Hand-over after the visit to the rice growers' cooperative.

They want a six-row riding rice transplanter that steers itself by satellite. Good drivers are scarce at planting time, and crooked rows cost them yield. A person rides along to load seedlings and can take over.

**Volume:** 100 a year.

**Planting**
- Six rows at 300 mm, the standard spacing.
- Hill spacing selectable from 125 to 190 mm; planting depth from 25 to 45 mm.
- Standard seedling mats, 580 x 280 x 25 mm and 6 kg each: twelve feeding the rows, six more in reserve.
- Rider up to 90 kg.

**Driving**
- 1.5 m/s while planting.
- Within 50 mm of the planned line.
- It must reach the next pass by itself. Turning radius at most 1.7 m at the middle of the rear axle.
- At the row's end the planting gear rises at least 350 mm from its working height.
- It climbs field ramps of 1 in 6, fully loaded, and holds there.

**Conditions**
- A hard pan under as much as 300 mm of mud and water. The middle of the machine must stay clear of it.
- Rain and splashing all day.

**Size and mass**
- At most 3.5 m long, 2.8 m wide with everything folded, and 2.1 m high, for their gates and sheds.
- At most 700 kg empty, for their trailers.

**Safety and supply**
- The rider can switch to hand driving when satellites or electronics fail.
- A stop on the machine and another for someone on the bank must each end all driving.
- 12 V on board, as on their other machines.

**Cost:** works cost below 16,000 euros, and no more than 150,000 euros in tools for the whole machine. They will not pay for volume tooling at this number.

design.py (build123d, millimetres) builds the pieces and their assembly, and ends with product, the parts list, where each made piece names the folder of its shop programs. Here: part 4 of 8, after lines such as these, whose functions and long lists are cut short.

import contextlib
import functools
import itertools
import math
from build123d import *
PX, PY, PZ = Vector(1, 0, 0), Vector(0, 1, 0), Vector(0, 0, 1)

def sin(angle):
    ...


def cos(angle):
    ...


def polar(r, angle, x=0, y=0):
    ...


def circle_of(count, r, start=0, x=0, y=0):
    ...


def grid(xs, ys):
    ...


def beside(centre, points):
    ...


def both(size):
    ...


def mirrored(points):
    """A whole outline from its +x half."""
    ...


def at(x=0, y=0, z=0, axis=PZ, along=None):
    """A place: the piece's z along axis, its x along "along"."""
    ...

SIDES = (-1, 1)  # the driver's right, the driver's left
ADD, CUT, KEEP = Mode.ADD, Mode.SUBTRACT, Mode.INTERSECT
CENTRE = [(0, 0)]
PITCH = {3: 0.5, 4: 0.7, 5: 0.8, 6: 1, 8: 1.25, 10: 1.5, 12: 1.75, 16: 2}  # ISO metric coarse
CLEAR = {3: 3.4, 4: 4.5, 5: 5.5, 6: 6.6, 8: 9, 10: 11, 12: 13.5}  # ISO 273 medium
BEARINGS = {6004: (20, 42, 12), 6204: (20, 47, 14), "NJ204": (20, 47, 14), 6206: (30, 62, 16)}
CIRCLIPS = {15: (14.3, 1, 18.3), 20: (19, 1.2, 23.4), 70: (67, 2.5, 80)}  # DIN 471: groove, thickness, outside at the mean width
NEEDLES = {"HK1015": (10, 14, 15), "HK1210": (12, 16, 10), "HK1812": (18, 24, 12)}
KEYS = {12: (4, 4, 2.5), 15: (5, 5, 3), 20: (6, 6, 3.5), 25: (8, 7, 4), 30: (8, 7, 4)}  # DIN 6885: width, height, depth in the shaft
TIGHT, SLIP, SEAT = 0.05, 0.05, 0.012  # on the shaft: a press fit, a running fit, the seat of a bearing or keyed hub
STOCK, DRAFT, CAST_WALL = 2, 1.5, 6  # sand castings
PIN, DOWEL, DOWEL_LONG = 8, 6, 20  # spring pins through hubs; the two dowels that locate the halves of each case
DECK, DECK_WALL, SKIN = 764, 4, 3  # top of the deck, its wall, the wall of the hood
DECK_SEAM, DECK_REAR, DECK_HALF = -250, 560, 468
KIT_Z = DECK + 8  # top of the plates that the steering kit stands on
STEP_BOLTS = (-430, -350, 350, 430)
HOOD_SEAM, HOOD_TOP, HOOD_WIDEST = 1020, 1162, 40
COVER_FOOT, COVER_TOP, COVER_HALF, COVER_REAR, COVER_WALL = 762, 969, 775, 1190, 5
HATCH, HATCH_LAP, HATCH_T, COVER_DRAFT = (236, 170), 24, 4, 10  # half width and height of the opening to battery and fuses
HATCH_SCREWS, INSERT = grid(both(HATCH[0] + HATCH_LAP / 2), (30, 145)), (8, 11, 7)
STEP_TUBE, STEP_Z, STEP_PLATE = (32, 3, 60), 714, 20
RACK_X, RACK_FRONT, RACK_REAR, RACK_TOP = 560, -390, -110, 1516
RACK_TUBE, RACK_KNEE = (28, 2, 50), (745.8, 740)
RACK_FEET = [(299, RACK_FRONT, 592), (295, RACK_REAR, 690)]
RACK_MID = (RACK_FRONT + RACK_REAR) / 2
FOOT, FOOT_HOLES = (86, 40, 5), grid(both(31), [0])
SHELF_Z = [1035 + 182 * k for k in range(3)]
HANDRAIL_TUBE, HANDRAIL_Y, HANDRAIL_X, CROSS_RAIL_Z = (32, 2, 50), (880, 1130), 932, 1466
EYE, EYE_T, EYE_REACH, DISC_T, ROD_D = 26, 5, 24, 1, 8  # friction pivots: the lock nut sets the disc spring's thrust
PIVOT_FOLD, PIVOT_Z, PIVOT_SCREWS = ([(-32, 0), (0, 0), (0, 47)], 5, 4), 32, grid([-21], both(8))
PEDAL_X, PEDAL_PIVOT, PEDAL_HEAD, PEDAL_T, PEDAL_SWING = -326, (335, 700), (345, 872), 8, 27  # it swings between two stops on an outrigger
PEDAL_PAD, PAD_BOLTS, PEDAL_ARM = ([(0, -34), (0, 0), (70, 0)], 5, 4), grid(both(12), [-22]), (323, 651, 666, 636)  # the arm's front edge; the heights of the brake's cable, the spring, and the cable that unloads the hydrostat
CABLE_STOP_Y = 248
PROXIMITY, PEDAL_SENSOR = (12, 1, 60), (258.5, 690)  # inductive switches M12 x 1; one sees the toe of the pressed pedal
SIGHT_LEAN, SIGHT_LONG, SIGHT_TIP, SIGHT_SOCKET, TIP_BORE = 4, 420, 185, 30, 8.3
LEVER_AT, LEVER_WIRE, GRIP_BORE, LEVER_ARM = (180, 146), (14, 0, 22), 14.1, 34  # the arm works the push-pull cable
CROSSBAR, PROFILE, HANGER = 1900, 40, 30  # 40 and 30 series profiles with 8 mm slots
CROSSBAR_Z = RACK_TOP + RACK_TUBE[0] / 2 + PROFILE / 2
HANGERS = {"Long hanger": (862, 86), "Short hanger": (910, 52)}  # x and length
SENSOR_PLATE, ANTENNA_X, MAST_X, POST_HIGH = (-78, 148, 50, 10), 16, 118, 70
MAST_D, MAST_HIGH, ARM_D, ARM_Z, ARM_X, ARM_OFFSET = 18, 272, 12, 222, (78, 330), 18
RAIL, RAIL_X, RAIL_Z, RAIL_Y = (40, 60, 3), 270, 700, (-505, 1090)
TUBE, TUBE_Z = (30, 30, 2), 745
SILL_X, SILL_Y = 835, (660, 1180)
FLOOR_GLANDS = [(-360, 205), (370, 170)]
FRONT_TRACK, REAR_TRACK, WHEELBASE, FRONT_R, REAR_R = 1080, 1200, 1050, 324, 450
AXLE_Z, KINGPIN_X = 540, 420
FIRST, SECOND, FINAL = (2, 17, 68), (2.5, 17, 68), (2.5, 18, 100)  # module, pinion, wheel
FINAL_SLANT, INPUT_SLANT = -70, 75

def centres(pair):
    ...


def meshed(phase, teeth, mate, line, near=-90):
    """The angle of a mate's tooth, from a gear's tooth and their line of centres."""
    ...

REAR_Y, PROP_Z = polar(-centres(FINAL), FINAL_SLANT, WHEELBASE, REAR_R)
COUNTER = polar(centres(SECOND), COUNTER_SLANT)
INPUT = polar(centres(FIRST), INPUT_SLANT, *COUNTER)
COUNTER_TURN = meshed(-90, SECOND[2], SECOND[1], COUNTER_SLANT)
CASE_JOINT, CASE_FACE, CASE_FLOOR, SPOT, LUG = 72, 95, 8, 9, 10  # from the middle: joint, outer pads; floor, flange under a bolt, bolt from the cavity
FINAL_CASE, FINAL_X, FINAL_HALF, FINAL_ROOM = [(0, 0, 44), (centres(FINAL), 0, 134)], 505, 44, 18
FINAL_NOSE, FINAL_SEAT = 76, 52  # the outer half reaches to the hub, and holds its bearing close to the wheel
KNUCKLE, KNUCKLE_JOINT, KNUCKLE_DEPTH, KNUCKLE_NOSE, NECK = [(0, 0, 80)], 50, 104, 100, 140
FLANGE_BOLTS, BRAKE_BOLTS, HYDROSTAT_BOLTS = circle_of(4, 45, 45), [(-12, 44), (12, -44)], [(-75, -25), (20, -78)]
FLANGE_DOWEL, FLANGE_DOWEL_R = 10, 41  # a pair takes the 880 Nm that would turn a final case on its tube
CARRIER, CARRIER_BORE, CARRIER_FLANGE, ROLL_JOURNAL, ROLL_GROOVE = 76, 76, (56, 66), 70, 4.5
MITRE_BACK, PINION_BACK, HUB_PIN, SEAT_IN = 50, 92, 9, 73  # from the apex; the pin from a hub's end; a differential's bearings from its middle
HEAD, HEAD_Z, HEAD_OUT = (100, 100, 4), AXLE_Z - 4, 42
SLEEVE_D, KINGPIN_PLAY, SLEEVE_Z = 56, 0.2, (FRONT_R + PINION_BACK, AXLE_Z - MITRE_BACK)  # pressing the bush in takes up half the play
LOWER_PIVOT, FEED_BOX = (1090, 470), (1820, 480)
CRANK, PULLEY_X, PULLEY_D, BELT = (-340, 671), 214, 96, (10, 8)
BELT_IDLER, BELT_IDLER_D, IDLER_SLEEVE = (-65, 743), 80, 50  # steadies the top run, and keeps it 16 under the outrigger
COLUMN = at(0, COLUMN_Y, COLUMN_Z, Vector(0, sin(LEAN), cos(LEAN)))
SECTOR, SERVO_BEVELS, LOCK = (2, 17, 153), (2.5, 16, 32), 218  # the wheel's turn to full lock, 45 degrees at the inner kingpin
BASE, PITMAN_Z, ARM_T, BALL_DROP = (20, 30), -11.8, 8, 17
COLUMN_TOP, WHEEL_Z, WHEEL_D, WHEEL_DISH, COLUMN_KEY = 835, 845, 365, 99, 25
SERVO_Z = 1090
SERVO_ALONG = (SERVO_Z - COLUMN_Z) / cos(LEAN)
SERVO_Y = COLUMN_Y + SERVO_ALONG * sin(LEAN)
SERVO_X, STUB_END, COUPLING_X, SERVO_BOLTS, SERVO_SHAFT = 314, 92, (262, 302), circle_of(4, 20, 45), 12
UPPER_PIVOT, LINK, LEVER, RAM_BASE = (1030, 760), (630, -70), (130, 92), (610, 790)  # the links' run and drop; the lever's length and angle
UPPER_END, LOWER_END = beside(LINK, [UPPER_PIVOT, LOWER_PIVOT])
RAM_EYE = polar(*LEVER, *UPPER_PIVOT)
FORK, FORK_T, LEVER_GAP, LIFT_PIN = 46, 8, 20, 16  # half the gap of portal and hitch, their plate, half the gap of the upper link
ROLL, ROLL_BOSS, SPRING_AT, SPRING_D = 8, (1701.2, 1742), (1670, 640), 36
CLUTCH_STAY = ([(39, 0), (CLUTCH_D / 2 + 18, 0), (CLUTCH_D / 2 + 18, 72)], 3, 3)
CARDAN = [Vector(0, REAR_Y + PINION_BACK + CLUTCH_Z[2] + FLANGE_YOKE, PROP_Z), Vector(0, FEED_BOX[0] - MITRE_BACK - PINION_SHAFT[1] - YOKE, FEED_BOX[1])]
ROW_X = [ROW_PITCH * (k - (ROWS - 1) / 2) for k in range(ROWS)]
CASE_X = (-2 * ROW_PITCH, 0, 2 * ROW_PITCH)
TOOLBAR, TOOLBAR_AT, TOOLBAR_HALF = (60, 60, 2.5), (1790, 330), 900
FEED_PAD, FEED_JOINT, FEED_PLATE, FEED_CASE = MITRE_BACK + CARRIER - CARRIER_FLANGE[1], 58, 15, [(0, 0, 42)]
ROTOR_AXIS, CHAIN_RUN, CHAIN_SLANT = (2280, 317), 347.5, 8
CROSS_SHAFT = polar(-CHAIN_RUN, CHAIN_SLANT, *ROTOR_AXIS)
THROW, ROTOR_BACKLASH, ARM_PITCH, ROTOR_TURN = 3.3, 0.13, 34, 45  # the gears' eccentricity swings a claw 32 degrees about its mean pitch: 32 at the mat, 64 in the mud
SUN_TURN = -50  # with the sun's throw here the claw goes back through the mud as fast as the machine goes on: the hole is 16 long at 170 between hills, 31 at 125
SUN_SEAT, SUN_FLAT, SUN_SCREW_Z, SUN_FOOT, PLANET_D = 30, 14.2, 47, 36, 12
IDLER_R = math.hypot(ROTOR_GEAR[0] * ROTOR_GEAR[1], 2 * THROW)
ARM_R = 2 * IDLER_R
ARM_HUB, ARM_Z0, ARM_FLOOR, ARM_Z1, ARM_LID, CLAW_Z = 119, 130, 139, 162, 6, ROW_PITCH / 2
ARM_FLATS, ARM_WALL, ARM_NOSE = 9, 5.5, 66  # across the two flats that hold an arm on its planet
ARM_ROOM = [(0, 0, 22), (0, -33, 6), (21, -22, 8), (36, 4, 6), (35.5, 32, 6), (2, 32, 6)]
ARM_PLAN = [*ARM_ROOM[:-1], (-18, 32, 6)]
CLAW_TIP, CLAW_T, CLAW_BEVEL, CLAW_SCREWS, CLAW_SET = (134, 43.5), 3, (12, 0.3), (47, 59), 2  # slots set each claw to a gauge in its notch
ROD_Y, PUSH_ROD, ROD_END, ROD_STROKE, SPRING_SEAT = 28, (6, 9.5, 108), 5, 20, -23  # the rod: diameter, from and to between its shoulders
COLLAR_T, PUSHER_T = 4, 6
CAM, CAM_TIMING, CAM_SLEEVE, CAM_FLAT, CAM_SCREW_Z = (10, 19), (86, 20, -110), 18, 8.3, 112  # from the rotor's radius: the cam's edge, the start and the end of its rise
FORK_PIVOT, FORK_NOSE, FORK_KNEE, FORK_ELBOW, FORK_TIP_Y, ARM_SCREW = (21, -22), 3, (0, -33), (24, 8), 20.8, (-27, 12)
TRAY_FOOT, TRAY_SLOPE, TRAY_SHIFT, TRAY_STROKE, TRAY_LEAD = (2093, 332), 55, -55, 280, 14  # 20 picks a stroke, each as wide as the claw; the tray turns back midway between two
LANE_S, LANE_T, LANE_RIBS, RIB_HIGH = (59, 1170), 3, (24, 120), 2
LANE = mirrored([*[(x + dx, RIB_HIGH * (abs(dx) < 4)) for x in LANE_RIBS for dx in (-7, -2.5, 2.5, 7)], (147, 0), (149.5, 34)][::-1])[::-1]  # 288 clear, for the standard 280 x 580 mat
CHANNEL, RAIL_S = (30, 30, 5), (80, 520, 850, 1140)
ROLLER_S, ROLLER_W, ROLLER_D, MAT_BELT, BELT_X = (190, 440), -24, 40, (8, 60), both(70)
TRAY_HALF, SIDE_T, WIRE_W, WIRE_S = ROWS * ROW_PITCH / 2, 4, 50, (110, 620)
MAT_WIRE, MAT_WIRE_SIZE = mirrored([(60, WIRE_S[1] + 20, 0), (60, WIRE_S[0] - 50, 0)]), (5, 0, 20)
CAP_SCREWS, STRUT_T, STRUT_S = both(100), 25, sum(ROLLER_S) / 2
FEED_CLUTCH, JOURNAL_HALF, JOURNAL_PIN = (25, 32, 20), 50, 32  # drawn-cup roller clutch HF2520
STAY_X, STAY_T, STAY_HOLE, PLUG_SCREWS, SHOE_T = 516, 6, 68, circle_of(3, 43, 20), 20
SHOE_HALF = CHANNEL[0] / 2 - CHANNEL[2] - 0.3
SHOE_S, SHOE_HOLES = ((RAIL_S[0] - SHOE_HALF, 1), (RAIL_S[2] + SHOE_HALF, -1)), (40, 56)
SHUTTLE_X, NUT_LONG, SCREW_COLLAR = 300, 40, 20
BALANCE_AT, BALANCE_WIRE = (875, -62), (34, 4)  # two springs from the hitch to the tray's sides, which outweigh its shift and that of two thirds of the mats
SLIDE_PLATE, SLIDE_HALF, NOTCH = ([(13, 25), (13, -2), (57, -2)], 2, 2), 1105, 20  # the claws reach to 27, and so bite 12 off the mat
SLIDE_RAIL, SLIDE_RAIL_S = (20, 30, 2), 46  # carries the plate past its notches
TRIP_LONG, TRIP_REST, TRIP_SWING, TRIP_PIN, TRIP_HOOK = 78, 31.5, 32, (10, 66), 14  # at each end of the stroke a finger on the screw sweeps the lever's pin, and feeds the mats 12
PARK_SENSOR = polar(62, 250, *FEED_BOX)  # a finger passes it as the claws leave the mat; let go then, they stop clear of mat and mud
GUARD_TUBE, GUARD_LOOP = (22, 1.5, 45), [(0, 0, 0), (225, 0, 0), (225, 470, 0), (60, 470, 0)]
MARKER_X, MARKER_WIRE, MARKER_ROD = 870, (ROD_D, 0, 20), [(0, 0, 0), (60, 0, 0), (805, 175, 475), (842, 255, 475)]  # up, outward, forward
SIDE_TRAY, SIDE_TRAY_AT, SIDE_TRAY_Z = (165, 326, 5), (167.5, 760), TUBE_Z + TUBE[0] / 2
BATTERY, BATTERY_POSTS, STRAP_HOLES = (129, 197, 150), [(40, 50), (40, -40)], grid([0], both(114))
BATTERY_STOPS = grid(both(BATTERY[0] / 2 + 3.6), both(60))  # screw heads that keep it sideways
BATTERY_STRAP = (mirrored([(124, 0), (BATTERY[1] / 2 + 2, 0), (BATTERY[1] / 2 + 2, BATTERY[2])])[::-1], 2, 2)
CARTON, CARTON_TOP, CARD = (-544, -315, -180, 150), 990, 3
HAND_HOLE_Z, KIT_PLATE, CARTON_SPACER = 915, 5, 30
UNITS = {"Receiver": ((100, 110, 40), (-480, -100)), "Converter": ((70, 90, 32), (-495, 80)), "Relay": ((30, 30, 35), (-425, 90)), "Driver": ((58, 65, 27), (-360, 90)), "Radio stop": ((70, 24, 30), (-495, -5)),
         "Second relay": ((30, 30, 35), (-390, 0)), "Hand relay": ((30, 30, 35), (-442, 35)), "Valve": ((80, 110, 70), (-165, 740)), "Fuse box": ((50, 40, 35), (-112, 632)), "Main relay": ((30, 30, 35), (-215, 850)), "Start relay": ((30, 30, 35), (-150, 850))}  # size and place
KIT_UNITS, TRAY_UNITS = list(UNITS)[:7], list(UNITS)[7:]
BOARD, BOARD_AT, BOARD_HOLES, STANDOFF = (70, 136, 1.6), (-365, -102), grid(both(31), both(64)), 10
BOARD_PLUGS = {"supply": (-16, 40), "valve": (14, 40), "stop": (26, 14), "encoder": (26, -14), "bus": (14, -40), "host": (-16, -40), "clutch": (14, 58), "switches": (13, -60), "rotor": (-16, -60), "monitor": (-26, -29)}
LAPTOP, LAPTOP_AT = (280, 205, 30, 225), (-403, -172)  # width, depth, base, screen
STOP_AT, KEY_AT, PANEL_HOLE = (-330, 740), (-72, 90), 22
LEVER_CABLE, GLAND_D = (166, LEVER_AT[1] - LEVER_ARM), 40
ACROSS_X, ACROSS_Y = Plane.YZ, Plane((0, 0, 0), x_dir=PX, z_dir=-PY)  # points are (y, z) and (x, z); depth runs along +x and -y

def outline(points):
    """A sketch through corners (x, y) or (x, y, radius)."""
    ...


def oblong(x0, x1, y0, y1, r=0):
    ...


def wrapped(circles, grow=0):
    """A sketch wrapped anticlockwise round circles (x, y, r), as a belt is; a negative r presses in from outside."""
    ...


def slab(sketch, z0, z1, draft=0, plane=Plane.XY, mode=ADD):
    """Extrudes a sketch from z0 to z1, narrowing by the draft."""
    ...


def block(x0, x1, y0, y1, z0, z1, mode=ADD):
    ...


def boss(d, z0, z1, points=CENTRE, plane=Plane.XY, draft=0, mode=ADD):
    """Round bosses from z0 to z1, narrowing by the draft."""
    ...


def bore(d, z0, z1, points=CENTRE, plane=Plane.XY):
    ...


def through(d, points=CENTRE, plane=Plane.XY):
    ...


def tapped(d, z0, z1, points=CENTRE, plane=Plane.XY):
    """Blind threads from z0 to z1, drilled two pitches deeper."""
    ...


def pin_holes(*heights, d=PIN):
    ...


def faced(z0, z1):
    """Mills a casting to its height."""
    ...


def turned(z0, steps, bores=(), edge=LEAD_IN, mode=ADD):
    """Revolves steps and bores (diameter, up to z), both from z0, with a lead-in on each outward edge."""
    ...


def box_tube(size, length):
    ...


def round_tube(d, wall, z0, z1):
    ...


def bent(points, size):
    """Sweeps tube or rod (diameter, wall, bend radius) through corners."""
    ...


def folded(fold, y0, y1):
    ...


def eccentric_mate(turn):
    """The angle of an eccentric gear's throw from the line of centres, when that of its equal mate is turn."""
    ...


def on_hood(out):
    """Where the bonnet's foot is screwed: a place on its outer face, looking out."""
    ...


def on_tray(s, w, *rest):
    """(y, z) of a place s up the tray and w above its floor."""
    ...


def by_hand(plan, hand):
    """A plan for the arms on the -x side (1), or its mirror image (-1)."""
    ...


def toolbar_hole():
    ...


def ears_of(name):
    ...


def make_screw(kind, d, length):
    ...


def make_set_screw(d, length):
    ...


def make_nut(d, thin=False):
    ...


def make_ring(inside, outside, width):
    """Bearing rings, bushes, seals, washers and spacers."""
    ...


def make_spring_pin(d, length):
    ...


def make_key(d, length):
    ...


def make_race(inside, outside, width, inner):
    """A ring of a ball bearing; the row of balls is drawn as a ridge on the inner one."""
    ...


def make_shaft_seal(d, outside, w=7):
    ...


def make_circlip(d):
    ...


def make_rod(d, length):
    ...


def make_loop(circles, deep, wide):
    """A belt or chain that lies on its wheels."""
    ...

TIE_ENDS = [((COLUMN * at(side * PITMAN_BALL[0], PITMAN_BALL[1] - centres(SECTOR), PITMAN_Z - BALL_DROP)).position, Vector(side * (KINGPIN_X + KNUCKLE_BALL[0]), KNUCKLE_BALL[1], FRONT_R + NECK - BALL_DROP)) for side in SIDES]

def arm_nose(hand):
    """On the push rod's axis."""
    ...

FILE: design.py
def make_arm(hand=1, raw=False):
    back, floor, hub = [z - ARM_Z1 for z in (ARM_Z0, ARM_FLOOR, ARM_HUB)]
    with BuildPart() as arm:
        slab(wrapped(by_hand(ARM_PLAN, hand), ARM_WALL), STOCK, back, 1)
        boss(40, back + 1, hub - STOCK, draft=1)
        boss(13, STOCK, back, by_hand([ARM_SCREW], hand), draft=1)
        slab(outline(by_hand([(34, 18.5), (ARM_NOSE + STOCK, 18.5), (ARM_NOSE + STOCK, CLAW_TIP[1] + STOCK), (34, CLAW_TIP[1] + STOCK)], hand)), STOCK, floor, 1)
        slab(wrapped(by_hand(ARM_ROOM, hand)), STOCK, floor, 1, mode=CUT)
        slab(oblong(SPRING_SEAT - 0.4, 4, *sorted(hand * (ROD_Y + v) for v in both(7.25)), 1.5), STOCK, floor + 4, 1, mode=CUT)
        boss(12, floor - 1, CLAW_Z - ARM_Z1 - 3, by_hand([FORK_PIVOT], hand), draft=1)
        if not raw:
            faced(hub, 0)
            block(-40, 80, hand * CLAW_TIP[1], hand * 60, -40, 10, CUT)
            block(ARM_NOSE, 80, -60, 60, -40, 10, CUT)
            through(NEEDLES["HK1812"][1])
            bore(30, hub, hub + 7.5)
            tapped(5, 0, -12, by_hand([ARM_SCREW], hand))
            bore(13, 0, CLAW_Z - ARM_Z1 - 4.2, by_hand([FORK_PIVOT], hand))
            tapped(5, 0, -27, by_hand([FORK_PIVOT], hand))
            bore(9, 30, ARM_NOSE, plane=arm_nose(hand))
            bore(12, ARM_NOSE - 4, ARM_NOSE, plane=arm_nose(hand))
            tapped(5, -hand * CLAW_TIP[1], -hand * (CLAW_TIP[1] - 8), [(x, CLAW_Z - ARM_Z1) for x in CLAW_SCREWS], ACROSS_Y)
    return arm.part


def make_arm_lid():
    with BuildPart() as lid:
        slab(wrapped([(*ARM_SCREW, 6), *[(x, y, r + ARM_WALL - 1) for x, y, r in ARM_PLAN]]), 0, ARM_LID)
        with BuildSketch() as seat:
            Circle(PLANET_D / 2 + 0.1)
            Rectangle(ARM_FLATS + SLIP, 14, rotation=ARM_PITCH - SUN_TURN, mode=KEEP)
        slab(seat.sketch, 0, ARM_LID, mode=CUT)
        through(CLEAR[5], [ARM_SCREW, FORK_PIVOT])
    return lid.part


def make_fork():
    nose, end = (0, -CAM[1] - FORK_NOSE - SLIP), (PUSH_ROD[1] + FORK_NOSE + SLIP, FORK_TIP_Y)
    with BuildPart() as fork:
        for link in ([(*nose, FORK_NOSE), (*FORK_KNEE, FORK_NOSE)], [(*FORK_KNEE, FORK_NOSE), (*FORK_PIVOT, 4)], [(*FORK_PIVOT, 4), (*FORK_ELBOW, FORK_NOSE)], [(*FORK_ELBOW, FORK_NOSE), (*end, FORK_NOSE)]):
            slab(wrapped(link), -4, 4)
        boss(12, -4, 4, [FORK_PIVOT])
        through(8, [FORK_PIVOT])
    return fork.part


def make_fork_bush():
    with BuildPart() as bush:
        turned(CLAW_Z - 4.2, [(8 - 3 * SLIP, CLAW_Z + 4.2), (10, ARM_Z1)], [(5.2, ARM_Z1)], edge=0.2)
    return bush.part


def make_push_rod():
    d, start, end = PUSH_ROD
    with BuildPart() as rod:
        turned(start - COLLAR_T - 4, [(ROD_END + TIGHT / 2, start), (d - SLIP, end), (ROD_END + TIGHT / 2, end + PUSHER_T)], edge=0.2)
    return rod.part


def make_rod_collar():
    face = PUSH_ROD[1]
    with BuildPart() as collar:
        turned(face - COLLAR_T - 4, [(8.8, face - COLLAR_T), (17, face)], [(ROD_END, face)], edge=0.2)
    return collar.part


def make_pusher():
    """It scrapes the plug off the claw; its tongue runs between the prongs."""
    under = CLAW_TIP[1] - ROD_Y - 0.1
    with BuildPart() as pusher:
        slab(outline(mirrored([(7, -6, 3), (7, under), (2.8, under), (2.8, under + CLAW_T)])), 0, PUSHER_T)
        through(ROD_END)
    return pusher.part


def make_spring(outside, wire, length):
    with BuildPart() as spring:
        round_tube(outside, wire, 0, length)
    return spring.part


def make_claw():
    start, end = CLAW_SCREWS[0] - 8, CLAW_TIP[0]
    with BuildPart() as claw:
        slab(outline([(start, -7, 3), (end - 25, -7), (end, -6.5), (end, -4), (end - 32, -3), (end - 32, 3), (end, 4), (end, 6.5), (end - 25, 7), (start, 7, 3)]), 0, CLAW_T)
        for x in CLAW_SCREWS:
            slab(wrapped([(x + v, 0, CLEAR[5] / 2) for v in both(CLAW_SET)]), 0, CLAW_T, mode=CUT)
        slab(outline([(end - CLAW_BEVEL[0], CLAW_T), (end, CLAW_BEVEL[1]), (end, CLAW_T)]), -10, 10, plane=ACROSS_Y, mode=CUT)
    return claw.part


# ---- Tray. x runs across, y up the slope, z out of the floor
def shoe_holes(k):
    return [(SHOE_S[k][0] + SHOE_S[k][1] * s, -LANE_T - CHANNEL[0] / 2) for s in SHOE_HOLES]


def make_stay():
    y, z = TOOLBAR_AT
    with BuildPart() as stay:
        edge = [(13, -34, 8), (13, -2), (SLIDE_RAIL_S - SLIDE_RAIL[0] / 2, -2), (SLIDE_RAIL_S - SLIDE_RAIL[0] / 2, -32), (LANE_S[0] + 2, -32), (LANE_S[0] + 2, -40, 3), (100, -40, 4), (100, -8, 4), (136, -8, 4), (136, -74, 10), (560, -74, 60), (792, -50, 10), (792, -8, 4), (830, -8, 4), (830, -80, 20)]
        slab(outline([on_tray(*p) for p in edge] + [(SPRING_AT[0] - 32, SPRING_AT[1] + 10, 100), (y - 44, z - 44, 12), (y + 44, z - 44, 12), (1935, 352, 80)]), 0, STAY_T)
        slab(wrapped([(1866, 380, 12), (1905, 392, 12), (1876, 432, 12)]), 0, STAY_T, mode=CUT)
        slab(wrapped([(1738, 524, 14), (1780, 544, 14), (1722, 650, 14)]), 0, STAY_T, mode=CUT)
        toolbar_hole()
        through(STAY_HOLE, [FEED_BOX])
        through(6, beside(FEED_BOX, PLUG_SCREWS))
        through(8, [SPRING_AT])
        through(PROXIMITY[0], [PARK_SENSOR])
        through(CLEAR[6], [on_tray(*p) for k in (0, 1) for p in shoe_holes(k)])
    return stay.part


def make_stay_plug():
    """Holds the far bearing of the reversing screw; screw and nut go in through its hole."""
    with BuildPart() as plug:
        turned(STAY_X - 2, [(STAY_HOLE - 0.4, STAY_X + STAY_T), (100, STAY_X + STAY_T + 6), (54, STAY_X + 16)], [(BEARINGS[6004][1], STAY_X + 10), (36, STAY_X + 16)])
        through(CLEAR[6], PLUG_SCREWS)
    return plug.part


def make_shoe():
    with BuildPart() as shoe:
        slab(oblong(0, 64, -SHOE_HALF, SHOE_HALF, 3), 0, SHOE_T)
        through(CLEAR[6], grid(SHOE_HOLES, [0]))
    return shoe.part


def make_slide_plate():
    with BuildPart() as plate:
        folded(SLIDE_PLATE, -SLIDE_HALF, SLIDE_HALF)
        for x in ROW_X:
            block(0, SLIDE_RAIL_S - SLIDE_RAIL[0] / 2, x - NOTCH / 2, x + NOTCH / 2, -5, 30, CUT)
    return plate.part


def make_slide_rail():
    with BuildPart() as rail:
        box_tube(SLIDE_RAIL, 2 * SLIDE_HALF)
    return rail.part


def make_trip_lever():
    """Its tail rests under the lowest rail."""
    knee, toe = (24, -70, 6), (LANE_T + CHANNEL[1] + ROLLER_W + 4.05, RAIL_S[0] + 5 - ROLLER_S[0], 4)
    with BuildPart() as lever:
        for link in ([(0, 0, ROLLER_D / 2 + 5), (*polar(TRIP_LONG, TRIP_REST), 9)], [(0, 0, ROLLER_D / 2), knee], [knee, toe]):
            slab(wrapped(link), -2, 2)
        through(ROLLER_D)
        through(TRIP_PIN[0] + 0.2, [polar(TRIP_LONG, TRIP_REST)])
    return lever.part


def make_trip_pin():
    d, length = TRIP_PIN
    with BuildPart() as pin:
        turned(-length / 2, [(d, length / 2)])
        pin_holes(TRIP_HOOK, d=3.5)
    return pin.part


def make_trip_hub(bored=True):
    """Its bore is finished after welding."""
    _, outside, width = FEED_CLUTCH
    with BuildPart() as hub:
        turned(-width / 2, [(ROLLER_D, width / 2)], [(outside if bored else outside - 2, width / 2)], edge=0)
    return hub.part


def make_clutch_journal():
    with BuildPart() as journal:
        turned(-JOURNAL_HALF, [(FEED_CLUTCH[0], JOURNAL_HALF)])
        pin_holes(*both(JOURNAL_PIN), d=4)
    return journal.part


def make_roller_bush():
    with BuildPart() as bush:
        turned(FEED_CLUTCH[2] / 2 + 0.5, [(ROLLER_D - 4.3, JOURNAL_HALF)], [(FEED_CLUTCH[0], JOURNAL_HALF)])
        pin_holes(JOURNAL_PIN, d=4)
    return bush.part


def channel_section():
    w, h, wall = CHANNEL[0] / 2, CHANNEL[1] / 2, CHANNEL[2]
    return [(-w, -h), (w, -h), (w, wall - h), (wall - w, wall - h), (wall - w, h - wall), (w, h - wall), (w, h), (-w, h)]


def make_tray_rail(under, d):
    """A channel along z, open toward +x, with the lanes on its +y side."""
    with BuildPart() as rail:
        slab(outline(channel_section()), -TRAY_HALF, TRAY_HALF)
        bore(5, 0, -CHANNEL[1], grid([0], ROW_X), ACROSS_Y)
        bore(d, 0, CHANNEL[1], grid([0], under), ACROSS_Y)
    return rail.part


ARM_X0 = SHUTTLE_X - NUT_LONG / 2 + 8
SHUTTLE_T = 5
SHUTTLE_FOLD = ([(186 - ARM_X0, -LANE_T - CHANNEL[1]), (-ARM_X0 - SHUTTLE_T, -LANE_T - CHANNEL[1]), (-ARM_X0 - SHUTTLE_T, -185)], SHUTTLE_T, 7)
SHUTTLE_SCREWS = (ARM_X0 - 21, ARM_X0 - 168)
GUSSET, GUSSET_SLANT = (170, 165), 25.5  # it ends outside the trip finger's circle; the tray takes 470 N to push at the end of its stroke
SCREW_S, SCREW_W = [(FEED_BOX[0] - TRAY_FOOT[0]) * a + (FEED_BOX[1] - TRAY_FOOT[1]) * b for a, b in ((-cos(TRAY_SLOPE), sin(TRAY_SLOPE)), (sin(TRAY_SLOPE), cos(TRAY_SLOPE)))]


def make_shuttle_arm():
    with BuildPart() as arm:
        folded(SHUTTLE_FOLD, SCREW_S - 36, RAIL_S[1] + 20)
        slab(outline([(RAIL_S[1] - 20, -20), (RAIL_S[1] - 20, -46, 3), (SCREW_S + 60, -100), (SCREW_S - 36, -100, 10), (SCREW_S - 36, -178, 6), (SCREW_S + 60, -178), (RAIL_S[1] + 20, -110, 20), (RAIL_S[1] + 20, -20)]), -500, 0, plane=ACROSS_X, mode=KEEP)
        slab(wrapped([(SCREW_S, SCREW_W, 19.25), (SCREW_S, SCREW_W - 60, 19.25)]), -400, 0, plane=ACROSS_X, mode=CUT)
        through(CLEAR[6], [(SCREW_S + s, SCREW_W) for s in both(26)], ACROSS_X)
        through(CLEAR[6], [(-x, RAIL_S[1]) for x in SHUTTLE_SCREWS])
    return arm.part


def make_shuttle_gusset():
    wide, long = GUSSET
    with BuildPart() as gusset:
        slab(outline([(14, 0), (wide, 0), (wide, 8), (8, long), (0, long), (0, 14)]), 0, SHUTTLE_T)
    return gusset.part


def make_tray_side():
    with BuildPart() as side:
        slab(outline([(LANE_S[0], -38, 10), (150, -52, 60), (LANE_S[1] + 20, -52, 25), (LANE_S[1] + 20, 40, 25), (700, 66, 200), (LANE_S[0], 66, 25)]), 0, SIDE_T)
        slab(outline([(BALANCE_AT[0] - 70, -50), (BALANCE_AT[0], BALANCE_AT[1] - 18, 25), (BALANCE_AT[0] + 70, -50)]), 0, SIDE_T)
        through(8, [BALANCE_AT])
        through(36.3, grid(ROLLER_S, [ROLLER_W]))
        through(ROD_D + 0.2, grid(WIRE_S, [WIRE_W]))
    return side.part


def belt_windows():
    return [oblong(x - MAT_BELT[1] / 2 - 0.4, x + MAT_BELT[1] / 2 + 0.4, ROLLER_S[0] - 26, ROLLER_S[1] + 26, 6) for x in BELT_X]


def lane_tool():
    """The room under a lane."""
    with BuildPart() as tool:
        (x0, top), (x1, _) = LANE[:2]
        lip = (x0 + (x0 - x1) * 8 / top, top + 8)
        floor = [(x, z, 4 + LANE_T * (not z)) for x, z in LANE[1:-1]]
        slab(outline([(x0 - 15, -20), (x0 - 15, lip[1]), (*lip, 4), *floor, (-lip[0], lip[1], 4), (15 - x0, lip[1]), (15 - x0, -20)]), 15 - LANE_S[0], -15 - LANE_S[1], plane=ACROSS_Y)
    return tool.part


def make_lane():
    with BuildPart() as lane:
        folded((LANE, LANE_T, 4), *LANE_S)
        for window in belt_windows():
            slab(window, -5, 5, mode=CUT)
        through(CLEAR[5], grid([0], (*RAIL_S, STRUT_S)))
    return lane.part


def make_lane_cap():
    with BuildPart() as cap:
        slab(oblong(-141, 141, -16, 72, 14), 0, 8)
        for x in both(72):
            slab(oblong(x - 38, x + 38, -125, 0, 20), 0, 8)
            slab(oblong(x - 20, x + 20, -105, -20, 8), 0, 8, mode=CUT)
        through(CLEAR[5], grid(CAP_SCREWS, [0]))
    return cap.part


def make_roller(start=0.5 - TRAY_HALF, pin=10 - TRAY_HALF, end=TRAY_HALF):
    with BuildPart() as roller:
        round_tube(ROLLER_D, 2, start, end - 0.5)
        pin_holes(pin, end - 10, d=4)
    return roller.part


def make_half_roller(end=TRAY_HALF - SHUTTLE_X):
    """From the feed clutch to a side of the tray."""
    return make_roller(FEED_CLUTCH[2] / 2 + 1, JOURNAL_PIN, end)


def make_long_roller():
    return make_half_roller(TRAY_HALF + SHUTTLE_X)


def balance_spring(side):
    return (*BALANCE_WIRE, TRAY_HALF + side * TRAY_SHIFT - FORK - FORK_T)


def make_mat_belt():
    """Its rows of studs are drawn as ridges."""
    (high, wide), rollers = MAT_BELT, [(s, ROLLER_W, ROLLER_D / 2) for s in ROLLER_S]
    with BuildPart() as belt:
        add(make_loop(rollers, high / 2, wide))
        for z in (0, *both(wide / 3)):
            slab(wrapped(rollers, high), z - 4, z + 4)
        slab(wrapped(rollers), -wide, wide, mode=CUT)
    return belt.part


def make_roller_strut():
    """Keeps the rollers apart against the pull of the belts."""
    with BuildPart() as strut:
        slab(oblong(ROLLER_S[0] + 9, ROLLER_S[1] - 9, 2 * ROLLER_W + LANE_T, -LANE_T), 0, STRUT_T)
        through(ROLLER_D + 0.2, grid(ROLLER_S, [ROLLER_W]))
        tapped(5, LANE_T, LANE_T + 15, [(STRUT_S, STRUT_T / 2)], ACROSS_Y)
    return strut.part


def make_roller_plug():
    with BuildPart() as plug:
        turned(-20, [(35.9, SIDE_T + 0.5), (44, SIDE_T + 4)], [(20, SIDE_T + 4)])
        pin_holes(-10, d=4)
    return plug.part


def make_mat_wire():
    with BuildPart() as wire:
        bent(MAT_WIRE, MAT_WIRE_SIZE)
    return wire.part


def make_guard_loop():
    with BuildPart() as loop:
        bent(GUARD_LOOP, GUARD_TUBE)
    return loop.part


def make_toolbar_cap():
    with BuildPart() as cap:
        slab(oblong(-29, 29, -29, 29, 4), 0, 4)
        through(8)
    return cap.part


def marker_path(side):
    return [(x, side * y, -z) for x, y, z in MARKER_ROD]


def make_marker_rod(side=1):
    with BuildPart() as rod:
        bent(marker_path(side), MARKER_WIRE)
    return rod.part


# ---- Electrics
def make_side_tray():
    w, length, thick = SIDE_TRAY
    with BuildPart() as tray:
        slab(oblong(-w / 2, w / 2, -length / 2, length / 2, 8), 0, thick)
        through(5, STRAP_HOLES)
        through(4, BATTERY_STOPS)
        through(4, beside((SIDE_TRAY_AT[0], -SIDE_TRAY_AT[1]), [ear for name in TRAY_UNITS for ear in ears_of(name)]))
    return tray.part


def make_battery():
    w, length, high = BATTERY
    with BuildPart() as battery:
        slab(oblong(-w / 2, w / 2, -length / 2, length / 2, 6), 0, high)
        boss(16, high, high + 15, BATTERY_POSTS)
    return battery.part


def make_terminal_boot():
    with BuildPart() as boot:
        slab(oblong(-20, 12, -12.5, 12.5, 3), 0, 17.5)
        bore(15.5, 0, 15)  # 3% under the post
        block(-20, 0, -10, 10, 2.5, 14, CUT)
    return boot.part


def make_hatch():
    half, high = HATCH
    with BuildPart() as hatch:
        slab(oblong(-half - HATCH_LAP, half + HATCH_LAP, 2, high + 6, 12), 0, HATCH_T)
        through(CLEAR[6], HATCH_SCREWS)
    return hatch.part


def make_insert():
    """Its head lies behind the wall."""
    shank, head, length = INSERT
    with BuildPart() as insert:
        turned(-length, [(head, -COVER_WALL), (shank + TIGHT, 0)], [(6, 0)], edge=0)
    return insert.part


def make_battery_strap():
    with BuildPart() as strap:
        folded(BATTERY_STRAP, -12, 12)
        through(CLEAR[5], [(y, x) for x, y in STRAP_HOLES])
    return strap.part


def make_unit(name):
    """A bought box with two screw ears."""
    w, length, high = UNITS[name][0]
    with BuildPart() as unit:
        slab(oblong(-w / 2, w / 2, -length / 2, length / 2, 4), 0, high)
        slab(oblong(-10, 10, -length / 2 - 12, length / 2 + 12, 4), 0, 3)
        through(CLEAR[4], grid([0], both(length / 2 + 6)))
        if name == "Valve":
            boss(36, -w / 2 - 35, w / 2 + 35, [(0, high / 2)], ACROSS_X)  # solenoids
    return unit.part


def make_carton():
    x0, x1, y0, y1 = CARTON
    with BuildPart() as carton:
        block(*CARTON, DECK, CARTON_TOP - CARD)
        block(x0 + CARD, x1 - CARD, y0 + CARD, y1 - CARD, DECK + CARD, CARTON_TOP, CUT)
        slab(oblong(-110, -20, HAND_HOLE_Z - 18, HAND_HOLE_Z + 18, 17), x1 - 10, x1 + 1, plane=ACROSS_X, mode=CUT)
        slab(oblong(-415, -325, HAND_HOLE_Z - 18, HAND_HOLE_Z + 18, 17), 10 - y1, -1 - y1, plane=ACROSS_Y, mode=CUT)
        through(CARTON_SPACER + 0.2, grid(STEP_BOLTS[:2], [0]))
    return carton.part


def make_carton_flaps():
    with BuildPart() as flaps:
        block(*CARTON, CARTON_TOP - CARD, CARTON_TOP)
        block(sum(CARTON[:2]) / 2 - 1, sum(CARTON[:2]) / 2 + 1, *CARTON[2:], CARTON_TOP - 1, CARTON_TOP, CUT)
    return flaps.part


def make_kit_plate():
    x0, x1, y0, y1 = CARTON
    with BuildPart() as plate:
        slab(oblong(x0 + 5, x1 - 5, y0 + 5, y1 - 5, 8), 0, KIT_PLATE)
        through(CLEAR[8], grid(STEP_BOLTS[:2], [0]))
        through(4, [ear for name in KIT_UNITS for ear in ears_of(name)])
        through(3, beside(BOARD_AT, BOARD_HOLES))
    return plate.part


def make_standoff():
    with BuildPart() as standoff:
        with BuildSketch():
            RegularPolygon(2.75, 6, major_radius=False)
        extrude(amount=STANDOFF)
        boss(3, 0, -KIT_PLATE)
        bore(3, STANDOFF, STANDOFF - 7)
    return standoff.part


def make_board():
    w, length, thick = BOARD
    with BuildPart() as board:
        block(-w / 2, w / 2, -length / 2, length / 2, 0, thick)
        through(3.2, BOARD_HOLES)
    return board.part


def make_laptop():
    w, deep, base, screen = LAPTOP
    with BuildPart() as laptop:
        slab(oblong(-w / 2, w / 2, 0, deep, 6), 0, base)
        slab(oblong(-w / 2, w / 2, 4, screen, 8), 0, -8, plane=ACROSS_Y)
        block(12 - w / 2, w / 2 - 12, 7, 9, base + 14, screen - 12, CUT)
        block(12 - w / 2, w / 2 - 12, 24, 124, base - 1.5, base + 1, CUT)
        block(-45, 45, 136, deep - 12, base - 0.6, base + 1, CUT)
    return laptop.part


def make_panel_switch(key=False, grip=3):
    """Its collar lies on the panel at z = 0."""
    with BuildPart() as switch:
        turned(-38, [(20, -14), (PANEL_HOLE, 0), (30, 6 if key else 11)])
        if key:
            slab(oblong(-11, 11, 5, 30, 4), -grip / 2, grip / 2, plane=ACROSS_Y)
        else:
            bore(18.2, 11, -2)
    return switch.part


def make_stop_head():
    with BuildPart() as head:
        revolve((Plane.XZ * outline([(0, 3), (9, 3), (9, 20), (20, 20), (20, 36, 9), (0, 36)])).faces(), Axis.Z)
    return head.part


def make_grommet():
    with BuildPart() as grommet:
        turned(-DECK_WALL - 2, [(GLAND_D + 3, -DECK_WALL), (GLAND_D, 0), (GLAND_D + 8, 3)], [(GLAND_D - 6, 3)], edge=0)
    return grommet.part


# ---- The parts list and the order of assembly are written with these
PLACED, USES, PIECES, BODIES, JOINS, ORDER = {}, {}, {}, {"frame": []}, [], []
JOINTS, COUPLES, LOOPS, FOLLOWERS, SPRINGS, DRIVES, CABLES = [], [], [], [], [], [], []
STEPS = [[ORDER]]


def copies(name, shape, places):
    PLACED[name] = {f"{name}-{k + 1}": (place, shape) for k, place in enumerate(places)}
    return [place * shape for place in places]


def made(material, finish, *names, **more):
    PIECES.update({name: {"folder": name.lower().replace(" ", "_"), "material": material, "finish": finish, **more} for name in names})


def bought(name, sold_as, material, finish, grams, **more):
    PIECES[name] = {"bought": sold_as, "material": material, "finish": finish, "grams": grams, **more}


def standard(name, sold_as, shape, places, material="steel", finish="steel", density=7.8):
    bought(name, sold_as, material, finish, round(shape.volume * density / 1000, 1))
    return copies(name, shape, places)


def screws(name, kind, d, length, places):
    PIECES[name] = {"bought": f"{kind} {'' if kind == 'TAPPING' else 'M'}{d}x{length}"}
    return copies(name, make_screw(kind, d, length), places)


def nuts(name, d, places):
    PIECES[name] = {"bought": f"ISO7040 M{d}"}
    return copies(name, make_nut(d), places)


def under(screw, grip):
    """A nut's place on each copy of that screw."""
    return [placed(copy)[0] * at(0, 0, -grip, -PZ) for copy in every(screw)]


def uses(name, groups):
    """The places of one standard part in several uses; each use then stands for its copies."""
    names = (f"{name}-{k}" for k in itertools.count(1))
    for use, places in groups.items():
        USES[use] = [next(names) for _ in places]
        USES.update({f"{use}-{k}": [copy] for k, copy in enumerate(USES[use], 1)})
    return [place for places in groups.values() for place in places]


def jam_nuts(name, d, places):
    PIECES[name] = {"bought": f"ISO4035 M{d}"}
    return copies(name, make_nut(d, True), places)


def set_screws(name, d, length, places):
    """Each place is where the point bears, looking out."""
    PIECES[name] = {"bought": f"ISO4026 M{d}x{length}"}
    return copies(name, make_set_screw(d, length), on(places, length))


def dowels(name, d, places):
    return standard(name, f"dowel pin ISO 8734 {d} x {DOWEL_LONG}, hardened", make_rod(d + SEAT, DOWEL_LONG), places)


def needles(name, size, places):
    """Cup and needles are drawn as one ring."""
    inside, outside, width = NEEDLES[size]
    return standard(name, f"drawn-cup needle bearing {size}, {inside} x {outside} x {width}", make_ring(inside + 0.04, outside + 0.04, width), places, "bearing steel", density=6)


def paired(places):
    """Each place, and the one half a turn from it."""
    return [place * Rot(Z=turn) for place in places for turn in (0, 180)]


def pins(name, d, length, places):
    """Cross pins along the x of each place."""
    return standard(name, f"spring pin ISO 8752 {d} x {length}", make_spring_pin(d, length), [p * at(axis=PX) for p in places], "spring steel", "blackened steel")


def keys(name, d, length, places):
    return standard(name, f"parallel key DIN6885 A {KEYS[d][0]} x {KEYS[d][1]} x {length}, steel C45", make_key(d, length), [p * at(d / 2 - KEYS[d][2], 0, 0, PX, PZ) for p in places], "steel C45")


def race(name, size, places):
    """The inner or the outer ring of sealed ball bearings."""
    inside, outside, width = BEARINGS[size]
    split, inner = round(1.35 * inside), name.endswith("inner")
    if size == 6004:
        PIECES[name] = {"bought": f"BEARING {size}"}
        return copies(name, make_ring(inside, split, width) if inner else make_ring(split + 0.1, outside, width), places)
    kind = f"cylindrical roller bearing {size} E" if size == "NJ204" else f"ball bearing {size}-2RS"
    return standard(name, f"{kind}, {inside} x {outside} x {width}", make_race(inside, outside, width, inner), places, "bearing steel", density=5.6)


def seals(name, inside, outside, places):
    return standard(name, f"rotary shaft seal {inside} x {outside} x 7, type AS, nbr", make_shaft_seal(inside, outside), places, "rubber", "black rubber", 3.5)


def circlips(name, d, places):
    shapes = standard(name, f"circlip DIN 471 {d} x {CIRCLIPS[d][1]}", make_circlip(d), on(places, 0.05), "spring steel", "blackened steel")
    PIECES[name]["flexible"] = True
    return shapes


def bushes(name, size, places):
    inside, outside, length = size
    return standard(name, f"wrapped bush ISO 3547 {inside} x {outside} x {length}, bronze lined with PTFE", make_ring(inside + SLIP, outside + TIGHT / 2, length), places, "bronze", "bronze")


def on(frames, z, points=CENTRE, axis=PZ):
    """Places at points of a face of each frame."""
    return [frame * at(x, y, z, axis) for frame in (frames if isinstance(frames, list) else [frames]) for x, y in points]


def every(names):
    return [copy for name in ([names] if isinstance(names, str) else names) for copy in PLACED.get(name) or USES.get(name, [name])]


def placed(copy):
    return PLACED[copy.rpartition("-")[0]][copy]


def plain(vector):
    return [round(v, 5) for v in vector]


def point(place, *where):
    return plain((place * Location(where or (0, 0, 0))).position)


def way_of(place, way=PZ):
    return (place * Location(way)).position - place.position


@functools.cache
def room_of(copy):
    place, shape = placed(copy)
    return (place * shape).bounding_box(optimal=False)


def join(how, names, others):
    """Joins each copy to those of the others that it touches."""
    for a in every(names):
        for b in every(others):
            near = all(p <= q + 0.6 for one, two in ((a, b), (b, a)) for p, q in zip(room_of(one).min, room_of(two).max))
            if a != b and near and [b, a, how] not in JOINS and (how != "weld" or (placed(a)[0] * placed(a)[1]).distance_to(placed(b)[0] * placed(b)[1]) < 0.6):
                JOINS.append([a, b, how])


def dealt(values, k, count):
    """The k-th of count copies takes its share of a list."""
    return values[k * len(values) // count] if isinstance(values, list) else values


def step_for(copy, way, travel, then=None):
    """way: a direction of the product, the copy's own (a tuple), a path, or in_place (a word); then: a second move."""
    if isinstance(way, (str, dict)):
        return {"in_place": way} if isinstance(way, str) else way
    way = way_of(placed(copy)[0], Vector(way)) if isinstance(way, tuple) else way
    return path(way * travel, then) if then else {"from": plain(way), "travel": travel}


def fit(names, body="frame", way=(0, 0, 1), travel=60, also=(), then=None, **joins):
    """Puts the copies on their bodies, into the order of assembly and the joins; also: the other parts of the same unit, as (name, body)."""
    names = every(names)
    for k, copy in enumerate(names):
        unit = [(copy, body), *[(every(name)[k], other) for name, other in also]]
        for part, owner in unit:
            BODIES.setdefault(dealt(owner, k, len(names)), []).append(part)
        dealt(STEPS[-1], k, len(names)).append({"put": [part for part, _ in unit], **step_for(copy, dealt(way, k, len(names)), travel, dealt(then, k, len(names)))})
    for how, others in joins.items():
        join(how, names, others)


def path(*moves):
    return {"path": [plain(move) for move in moves]}


def some(name, *numbers):
    return [f"{name}-{k}" for k in numbers]


def bearing(name, numbers, inner_body, outer_body, shaft, seat, way=(0, 0, 1), travel=60):
    fit(some(name + " inner", *numbers), inner_body, way, travel, [(some(name + " outer", *numbers), outer_body)], press=shaft)
    join("press", some(name + " outer", *numbers), seat)


@contextlib.contextmanager
def aside(name, count=1, way=PZ, travel=200):
    """Groups that are built aside, and then put in."""
    STEPS.append([[] for _ in range(count)])
    yield
    for k, steps in enumerate(STEPS.pop()):
        group = f"{name} {k + 1}" if count > 1 else name
        dealt(STEPS[-1], k, count).extend([{"group": group, "steps": steps}, {"put": ["@" + group], **step_for(steps[0].get("put", [None])[0], dealt(way, k, count), travel)}])


def joint(name, parent, place, axis=PZ, kind="hinge", moves=None, **more):
    JOINTS.append({"name": name, "type": kind, "on": parent, "moves": moves or name, "at": point(place), "axis": plain(axis), **more})


def couple(follows, drive, ratio, follower, driver, **more):
    COUPLES.append({"follows": follows, "drive": drive, **({"ratio": ratio} if ratio else {}), "between": [follower, driver], **more})


def sided(name):
    return ["right " + name, "left " + name]


def numbered(name, count):
    return [f"{name} {k + 1}" for k in range(count)]


def inside_threads(d, z0, z1, points, frame=Location()):
    return [{"male": False, "d": d, "pitch": PITCH[d], "from": point(frame, x, y, z0), "to": point(frame, x, y, z1)} for x, y in points]


def thread(male, d, start, end, pitch=None, frame=Location()):
    """One thread along the z of a frame."""
    return {"male": male, "d": d, "pitch": pitch or PITCH[d], "from": point(frame, 0, 0, start), "to": point(frame, 0, 0, end)}


OUTWARD = [-PX, PX]
INWARD = [PX, -PX]
TEAL, DARK, WHITE, IRON = "#0a8fae", "#55535e", "#e6e8e4", "#1d2129"


def pivot_rod(pivot):
    return pivot * at(EYE_REACH, 0, EYE_T / 2, PX)


def across(x, y, z, side=1, angle=-90):
    """A place on a shaft that lies across the machine, looking to that side, with its key at that angle from +y."""
    return at(x, y, z, PX * side, Vector(0, *polar(1, angle)))


def carriers_of(apex, way, back, long_end_in=False):
    """A pinion on its way from the apex: the places of gear, shaft and carrier."""
    gear = at(*apex, way, PZ)
    return gear, gear * at(z=back), gear * (at(z=back) if long_end_in else at(0, 0, back + CARRIER, -PZ))


def cable(d, finish, *corners, bend=4, bodies=None):
    """A lead or hose along corners, with bends of that many diameters; bodies: the one that each corner moves with."""
    corners, bodies = [Vector(p) for p in corners], bodies or ["frame"] * len(corners)
    ways = [(b - a).normalized() for a, b in zip(corners, corners[1:])]
    room = [(b - a).length / (1.02 if k in (0, len(ways) - 1) else 2.04) for k, (a, b) in enumerate(zip(corners, corners[1:]))]
    points = [(bodies[0], corners[0], ways[0])]
    for k, (come, go) in enumerate(zip(ways, ways[1:])):
        back = min(bend * d * math.tan(math.radians(come.get_angle(go) / 2)), *room[k:k + 2])
        points += [(bodies[k + 1], corners[k + 1] - come * back, come), (bodies[k + 1], corners[k + 1] + go * back, go)]
    points.append((bodies[-1], corners[-1], ways[-1]))
    CABLES.append({"d": d, "finish": finish + " rubber", "through": [[body, plain(p), plain(way)] for body, p, way in points]})


def top_of(name, dx=0, dy=0):
    size, (x, y) = UNITS[name]
    return (x + dx, y + dy, (KIT_Z if y < DECK_REAR else SIDE_TRAY_Z + SIDE_TRAY[2]) + size[2])


def plug(name):
    return (*beside(BOARD_AT, [BOARD_PLUGS[name]])[0], KIT_Z + STANDOFF + BOARD[2])


def over(spot, z):
    return (*spot[:2], z)


def jumper(d, finish, start, end, z):
    cable(d, finish, start, over(start, z), over(end, z), end)


def to_gland(start, way, low):
    """Out of the carton's rear hand hole, and down through the floor: ways 0 to 11 lie round the two thick leads."""
    dx, dy = circle_of(12, 13)[way] if way < 12 else (both(4.2)[way - 12], 0)
    x, y, z = FLOOR_GLANDS[0][0] + dx, FLOOR_GLANDS[0][1] + dy, HAND_HOLE_Z + dy
    return [start, over(start, z), *[(x, 110, z)] * (start[1] < 60 or abs(start[0] - x) > 60), (x, y, z), (x, y, low)]


if __name__ == "__main__":
    step_places = [at(0, 0, STEP_Z, -PZ, -PX), at(0, 0, STEP_Z)]
    tread_z = STEP_Z + STEP_TUBE[0] / 2
    rack_feet = [at(side * (x - FOOT[2]), y, z, PX * side) for x, y, z in RACK_FEET for side in SIDES]

    rail_feet = [at(side * SILL_X, y, TUBE_Z + TUBE[0] / 2, PZ, PY) for side in SIDES for y in HANDRAIL_Y]
    shelves = [at(side * (RACK_X + RACK_TUBE[0] / 2), RACK_MID, z, PZ, PX * side) for side in SIDES for z in SHELF_Z]
    brackets = [on_hood(-PY), at(*LEVER_AT, HOOD_TOP)]
    pedal = across(-RAIL_X - RAIL[0] / 2, *PEDAL_PIVOT, -1)
    pedal_spring = at(PEDAL_X, CABLE_STOP_Y, PEDAL_ARM[2], PY)
    side_pivots = [at(side * (RACK_KNEE[0] + EYE_REACH), RACK_REAR, RACK_KNEE[1] + EYE_T / 2, PZ, along) for side, along in zip(SIDES, (-PX, PY))]
    pivots = {"speed lever": brackets[1] * at(0, 0, PIVOT_Z, PX, PZ),
              "sight marker": brackets[0] * at(0, 0, PIVOT_Z, PX, Vector(0, cos(SIGHT_LEAN), -sin(SIGHT_LEAN))), **dict(zip(sided("side marker"), side_pivots))}
    lever = pivots["speed lever"] * at(EYE_REACH, 0, EYE_T / 2)
    bar_top, bar_bottom = CROSSBAR_Z + PROFILE / 2, CROSSBAR_Z - PROFILE / 2
    sensors = at(0, RACK_MID, bar_top + SENSOR_PLATE[3])
    t_plates = [at(x, RACK_MID - PROFILE / 2, CROSSBAR_Z, -PY) for x in both(HANGERS["Long hanger"][0])]
    clamp = sensors * at(MAST_X, 0, ARM_Z)
    camera = sensors * at(ARM_X[0], ARM_OFFSET, ARM_Z, PX, -PY)
    axle_places = [(0, AXLE_Z), (REAR_Y, PROP_Z)]
    cases = [across(CASE_JOINT, y, z, 1, 0) for y, z in axle_places]
    covers = [across(CASE_JOINT, y, z, -1, 0) for y, z in axle_places]
    diffs = [across(0, y, z) for y, z in axle_places]
    halves = [across(0, y, z, side) for y, z in axle_places for side in SIDES]  # front right, front left, rear right, rear left
    counter = across(0, COUNTER[0], PROP_Z, 1, COUNTER_TURN)
    counter_mitre = across(0, COUNTER[0], PROP_Z, 1, 0)
    source = across(0, INPUT[0], AXLE_Z + INPUT[1], 1, meshed(COUNTER_TURN, FIRST[2], FIRST[1], INPUT_SLANT))
    hydrostat = across(CASE_FACE, INPUT[0], AXLE_Z + INPUT[1], 1, 0)
    brake = across(-CASE_FACE, COUNTER[0], PROP_Z, -1, 0)
    crank = across(0, *CRANK)
    radiator_stay = at(0, -TUBE[0] / 2, 0, -PY)
    pinions, pinion_shafts, carriers = zip(carriers_of((0, COUNTER[0], PROP_Z), PY, MITRE_BACK, True), *[carriers_of((0, REAR_Y, PROP_Z), way, PINION_BACK) for way in (-PY, PY)], carriers_of((0, *FEED_BOX), -PY, MITRE_BACK))
    carrier_bolts = on(carriers[0], CARRIER_FLANGE[1], FLANGE_BOLTS) + on(list(carriers[1:]), CARRIER_FLANGE[0], FLANGE_BOLTS, -PZ)
    carrier_bolts[8] *= at(z=CLUTCH_STAY[1])
    kingpins = [at(side * KINGPIN_X, 0, 0, PZ, PX * side) for side in SIDES]
    heads = [across(side * (KINGPIN_X - MITRE_BACK), 0, HEAD_Z, side) for side in SIDES]
    knuckles = [across(side * (KINGPIN_X + KNUCKLE_JOINT), 0, FRONT_R, side, 90) for side in SIDES]
    knuckle_covers = [place * at(axis=-PZ) for place in knuckles]
    front_stubs = [across(side * KINGPIN_X, 0, FRONT_R, side) for side in SIDES]
    finals = [across(side * FINAL_X, REAR_Y, PROP_Z, side, FINAL_SLANT) for side in SIDES]
    final_covers = [place * at(axis=-PZ) for place in finals]
    rear_stubs = [across(side * FINAL_X, WHEELBASE, REAR_R, side, meshed(-90, *FINAL[1:], FINAL_SLANT)) for side in SIDES]
    wheels = on(front_stubs, FRONT_TRACK / 2 - KINGPIN_X) + on(rear_stubs, REAR_TRACK / 2 - FINAL_X)
    axle_flanges = on(halves, CASE_FACE) + on(finals, -FINAL_HALF, axis=-PZ)
    hanger_x = RAIL_X - RAIL[0] / 2
    mitres = [counter_mitre, pinions[0], *[across(side * KINGPIN_X, 0, AXLE_Z, -side) for side in SIDES], *on(kingpins, AXLE_Z, axis=-PZ), pinions[3], across(0, *FEED_BOX, -1, 0)]
    bevel_pinions = [*on(kingpins, FRONT_R), *pinions[1:3]]
    sector = COLUMN * at(0, -centres(SECTOR))
    servo_axis = COLUMN * at(0, 0, SERVO_ALONG, PX, PZ)
    servo = at(SERVO_X, SERVO_Y, SERVO_Z, PX)
    tie_axes = [way_of(COLUMN), PZ]
    ties = [at(*inner, (outer - inner).normalized(), (outer - inner).cross(PZ).normalized()) for inner, outer in TIE_ENDS]
    balls = [at(*end, axis) for ends in TIE_ENDS for end, axis in zip(ends, tie_axes)]
    rod_ends = [at(*ends[k], (axis - along * axis.dot(along)).normalized(), along) for ends in TIE_ENDS for k, axis in enumerate(tie_axes) for along in [(ends[1 - k] - ends[k]).normalized()]]
    arm_top = FRONT_R + NECK + ARM_T
    encoder = at(KINGPIN_X, 0, HEAD_Z + HEAD[0] / 2)
    bearings_6004 = [*[counter * at(z=z) for z in (-SEAT_IN - 12, SEAT_IN)], *on(halves[:2], KINGPIN_X - MITRE_BACK - 12),
                     *on(kingpins, SLEEVE_Z[0]), *on(kingpins, SLEEVE_Z[1] - 12), *on(halves[2:], FINAL_X - FINAL_ROOM - 12), *on(halves[2:], FINAL_X + FINAL_ROOM), COLUMN * at(z=BASE[0]), COLUMN * at(z=COLUMN_TOP - 12)]
    flange_dowels = on(axle_flanges, -10, grid(both(FLANGE_DOWEL_R), [0]))
    bearings_6206 = [*on(halves, SEAT_IN), *on(front_stubs, KNUCKLE_JOINT - KNUCKLE_DEPTH + 6), *on(front_stubs, SEAT_IN), *on(rear_stubs, -FINAL_ROOM - 16), *on(rear_stubs, FINAL_SEAT)]
    fork_plates = [at(x, axis=PX) for x in (-FORK - FORK_T, FORK)]
    pivot_tubes, roll_boss = [across(0, *spot) for spot in (UPPER_PIVOT, UPPER_END)], at(0, 0, FEED_BOX[1], PY, PZ)
    idler_sleeve = across(PULLEY_X - 12, *BELT_IDLER)
    link_eyes = [across(side * hanger_x, *spot, side) for side in SIDES for spot in (LOWER_PIVOT, LOWER_END)]
    ram_way = Vector(0, RAM_EYE[0] - RAM_BASE[0], RAM_EYE[1] - RAM_BASE[1]).normalized()
    cardan_way = (CARDAN[1] - CARDAN[0]).normalized()
    cardan_up = PX.cross(cardan_way)
    take_off = pinion_shafts[2]
    clutch_stay = carriers[2] * Rot(Z=45) * at(0, 0, CARRIER_FLANGE[0], -PZ)
    feed_box, feed_shaft = across(FEED_JOINT, *FEED_BOX, 1, 0), across(0, *FEED_BOX, 1, 0)
    chain_cases = [across(x, *CROSS_SHAFT, 1, CHAIN_SLANT) for x in CASE_X]
    cross_shafts, rotor_shafts = [[across(x, *spot, 1, turn) for x in CASE_X] for spot, turn in ((CROSS_SHAFT, 0), (ROTOR_AXIS, ROTOR_TURN))]
    rotors = [across(x, *ROTOR_AXIS, side, ROTOR_TURN) for x in CASE_X for side in SIDES]
    hands = [-side for x in CASE_X for side in SIDES for _ in SIDES]
    spokes = [(x, side, ROTOR_TURN + turn) for x in CASE_X for side in SIDES for turn in (180, 0)]
    suns = [across(x, *ROTOR_AXIS, side, SUN_TURN) for x in CASE_X for side in SIDES]
    idlers = [across(x, *polar(IDLER_R, turn, *ROTOR_AXIS), side, turn + eccentric_mate(SUN_TURN - turn)) for x, side, turn in spokes]
    planets = [across(x, *polar(ARM_R, turn, *ROTOR_AXIS), side, turn + eccentric_mate(eccentric_mate(SUN_TURN - turn))) for x, side, turn in spokes]
    cams = [across(x, *polar(ARM_R, turn, *ROTOR_AXIS), side, turn) for x, side, turn in spokes]
    arms = [planet * Rot(Z=180 - hand * (ARM_PITCH - SUN_TURN)) for planet, hand in zip(planets, hands)]
    of_hand = lambda places, which: [place for place, hand in zip(places, hands) if hand == which]
    arm_plates = lambda z, thick: [arm * (at(z=z) if hand > 0 else at(0, 0, z + thick, -PZ)) for arm, hand in zip(arms, hands)]  # flat pieces are turned over for the other hand
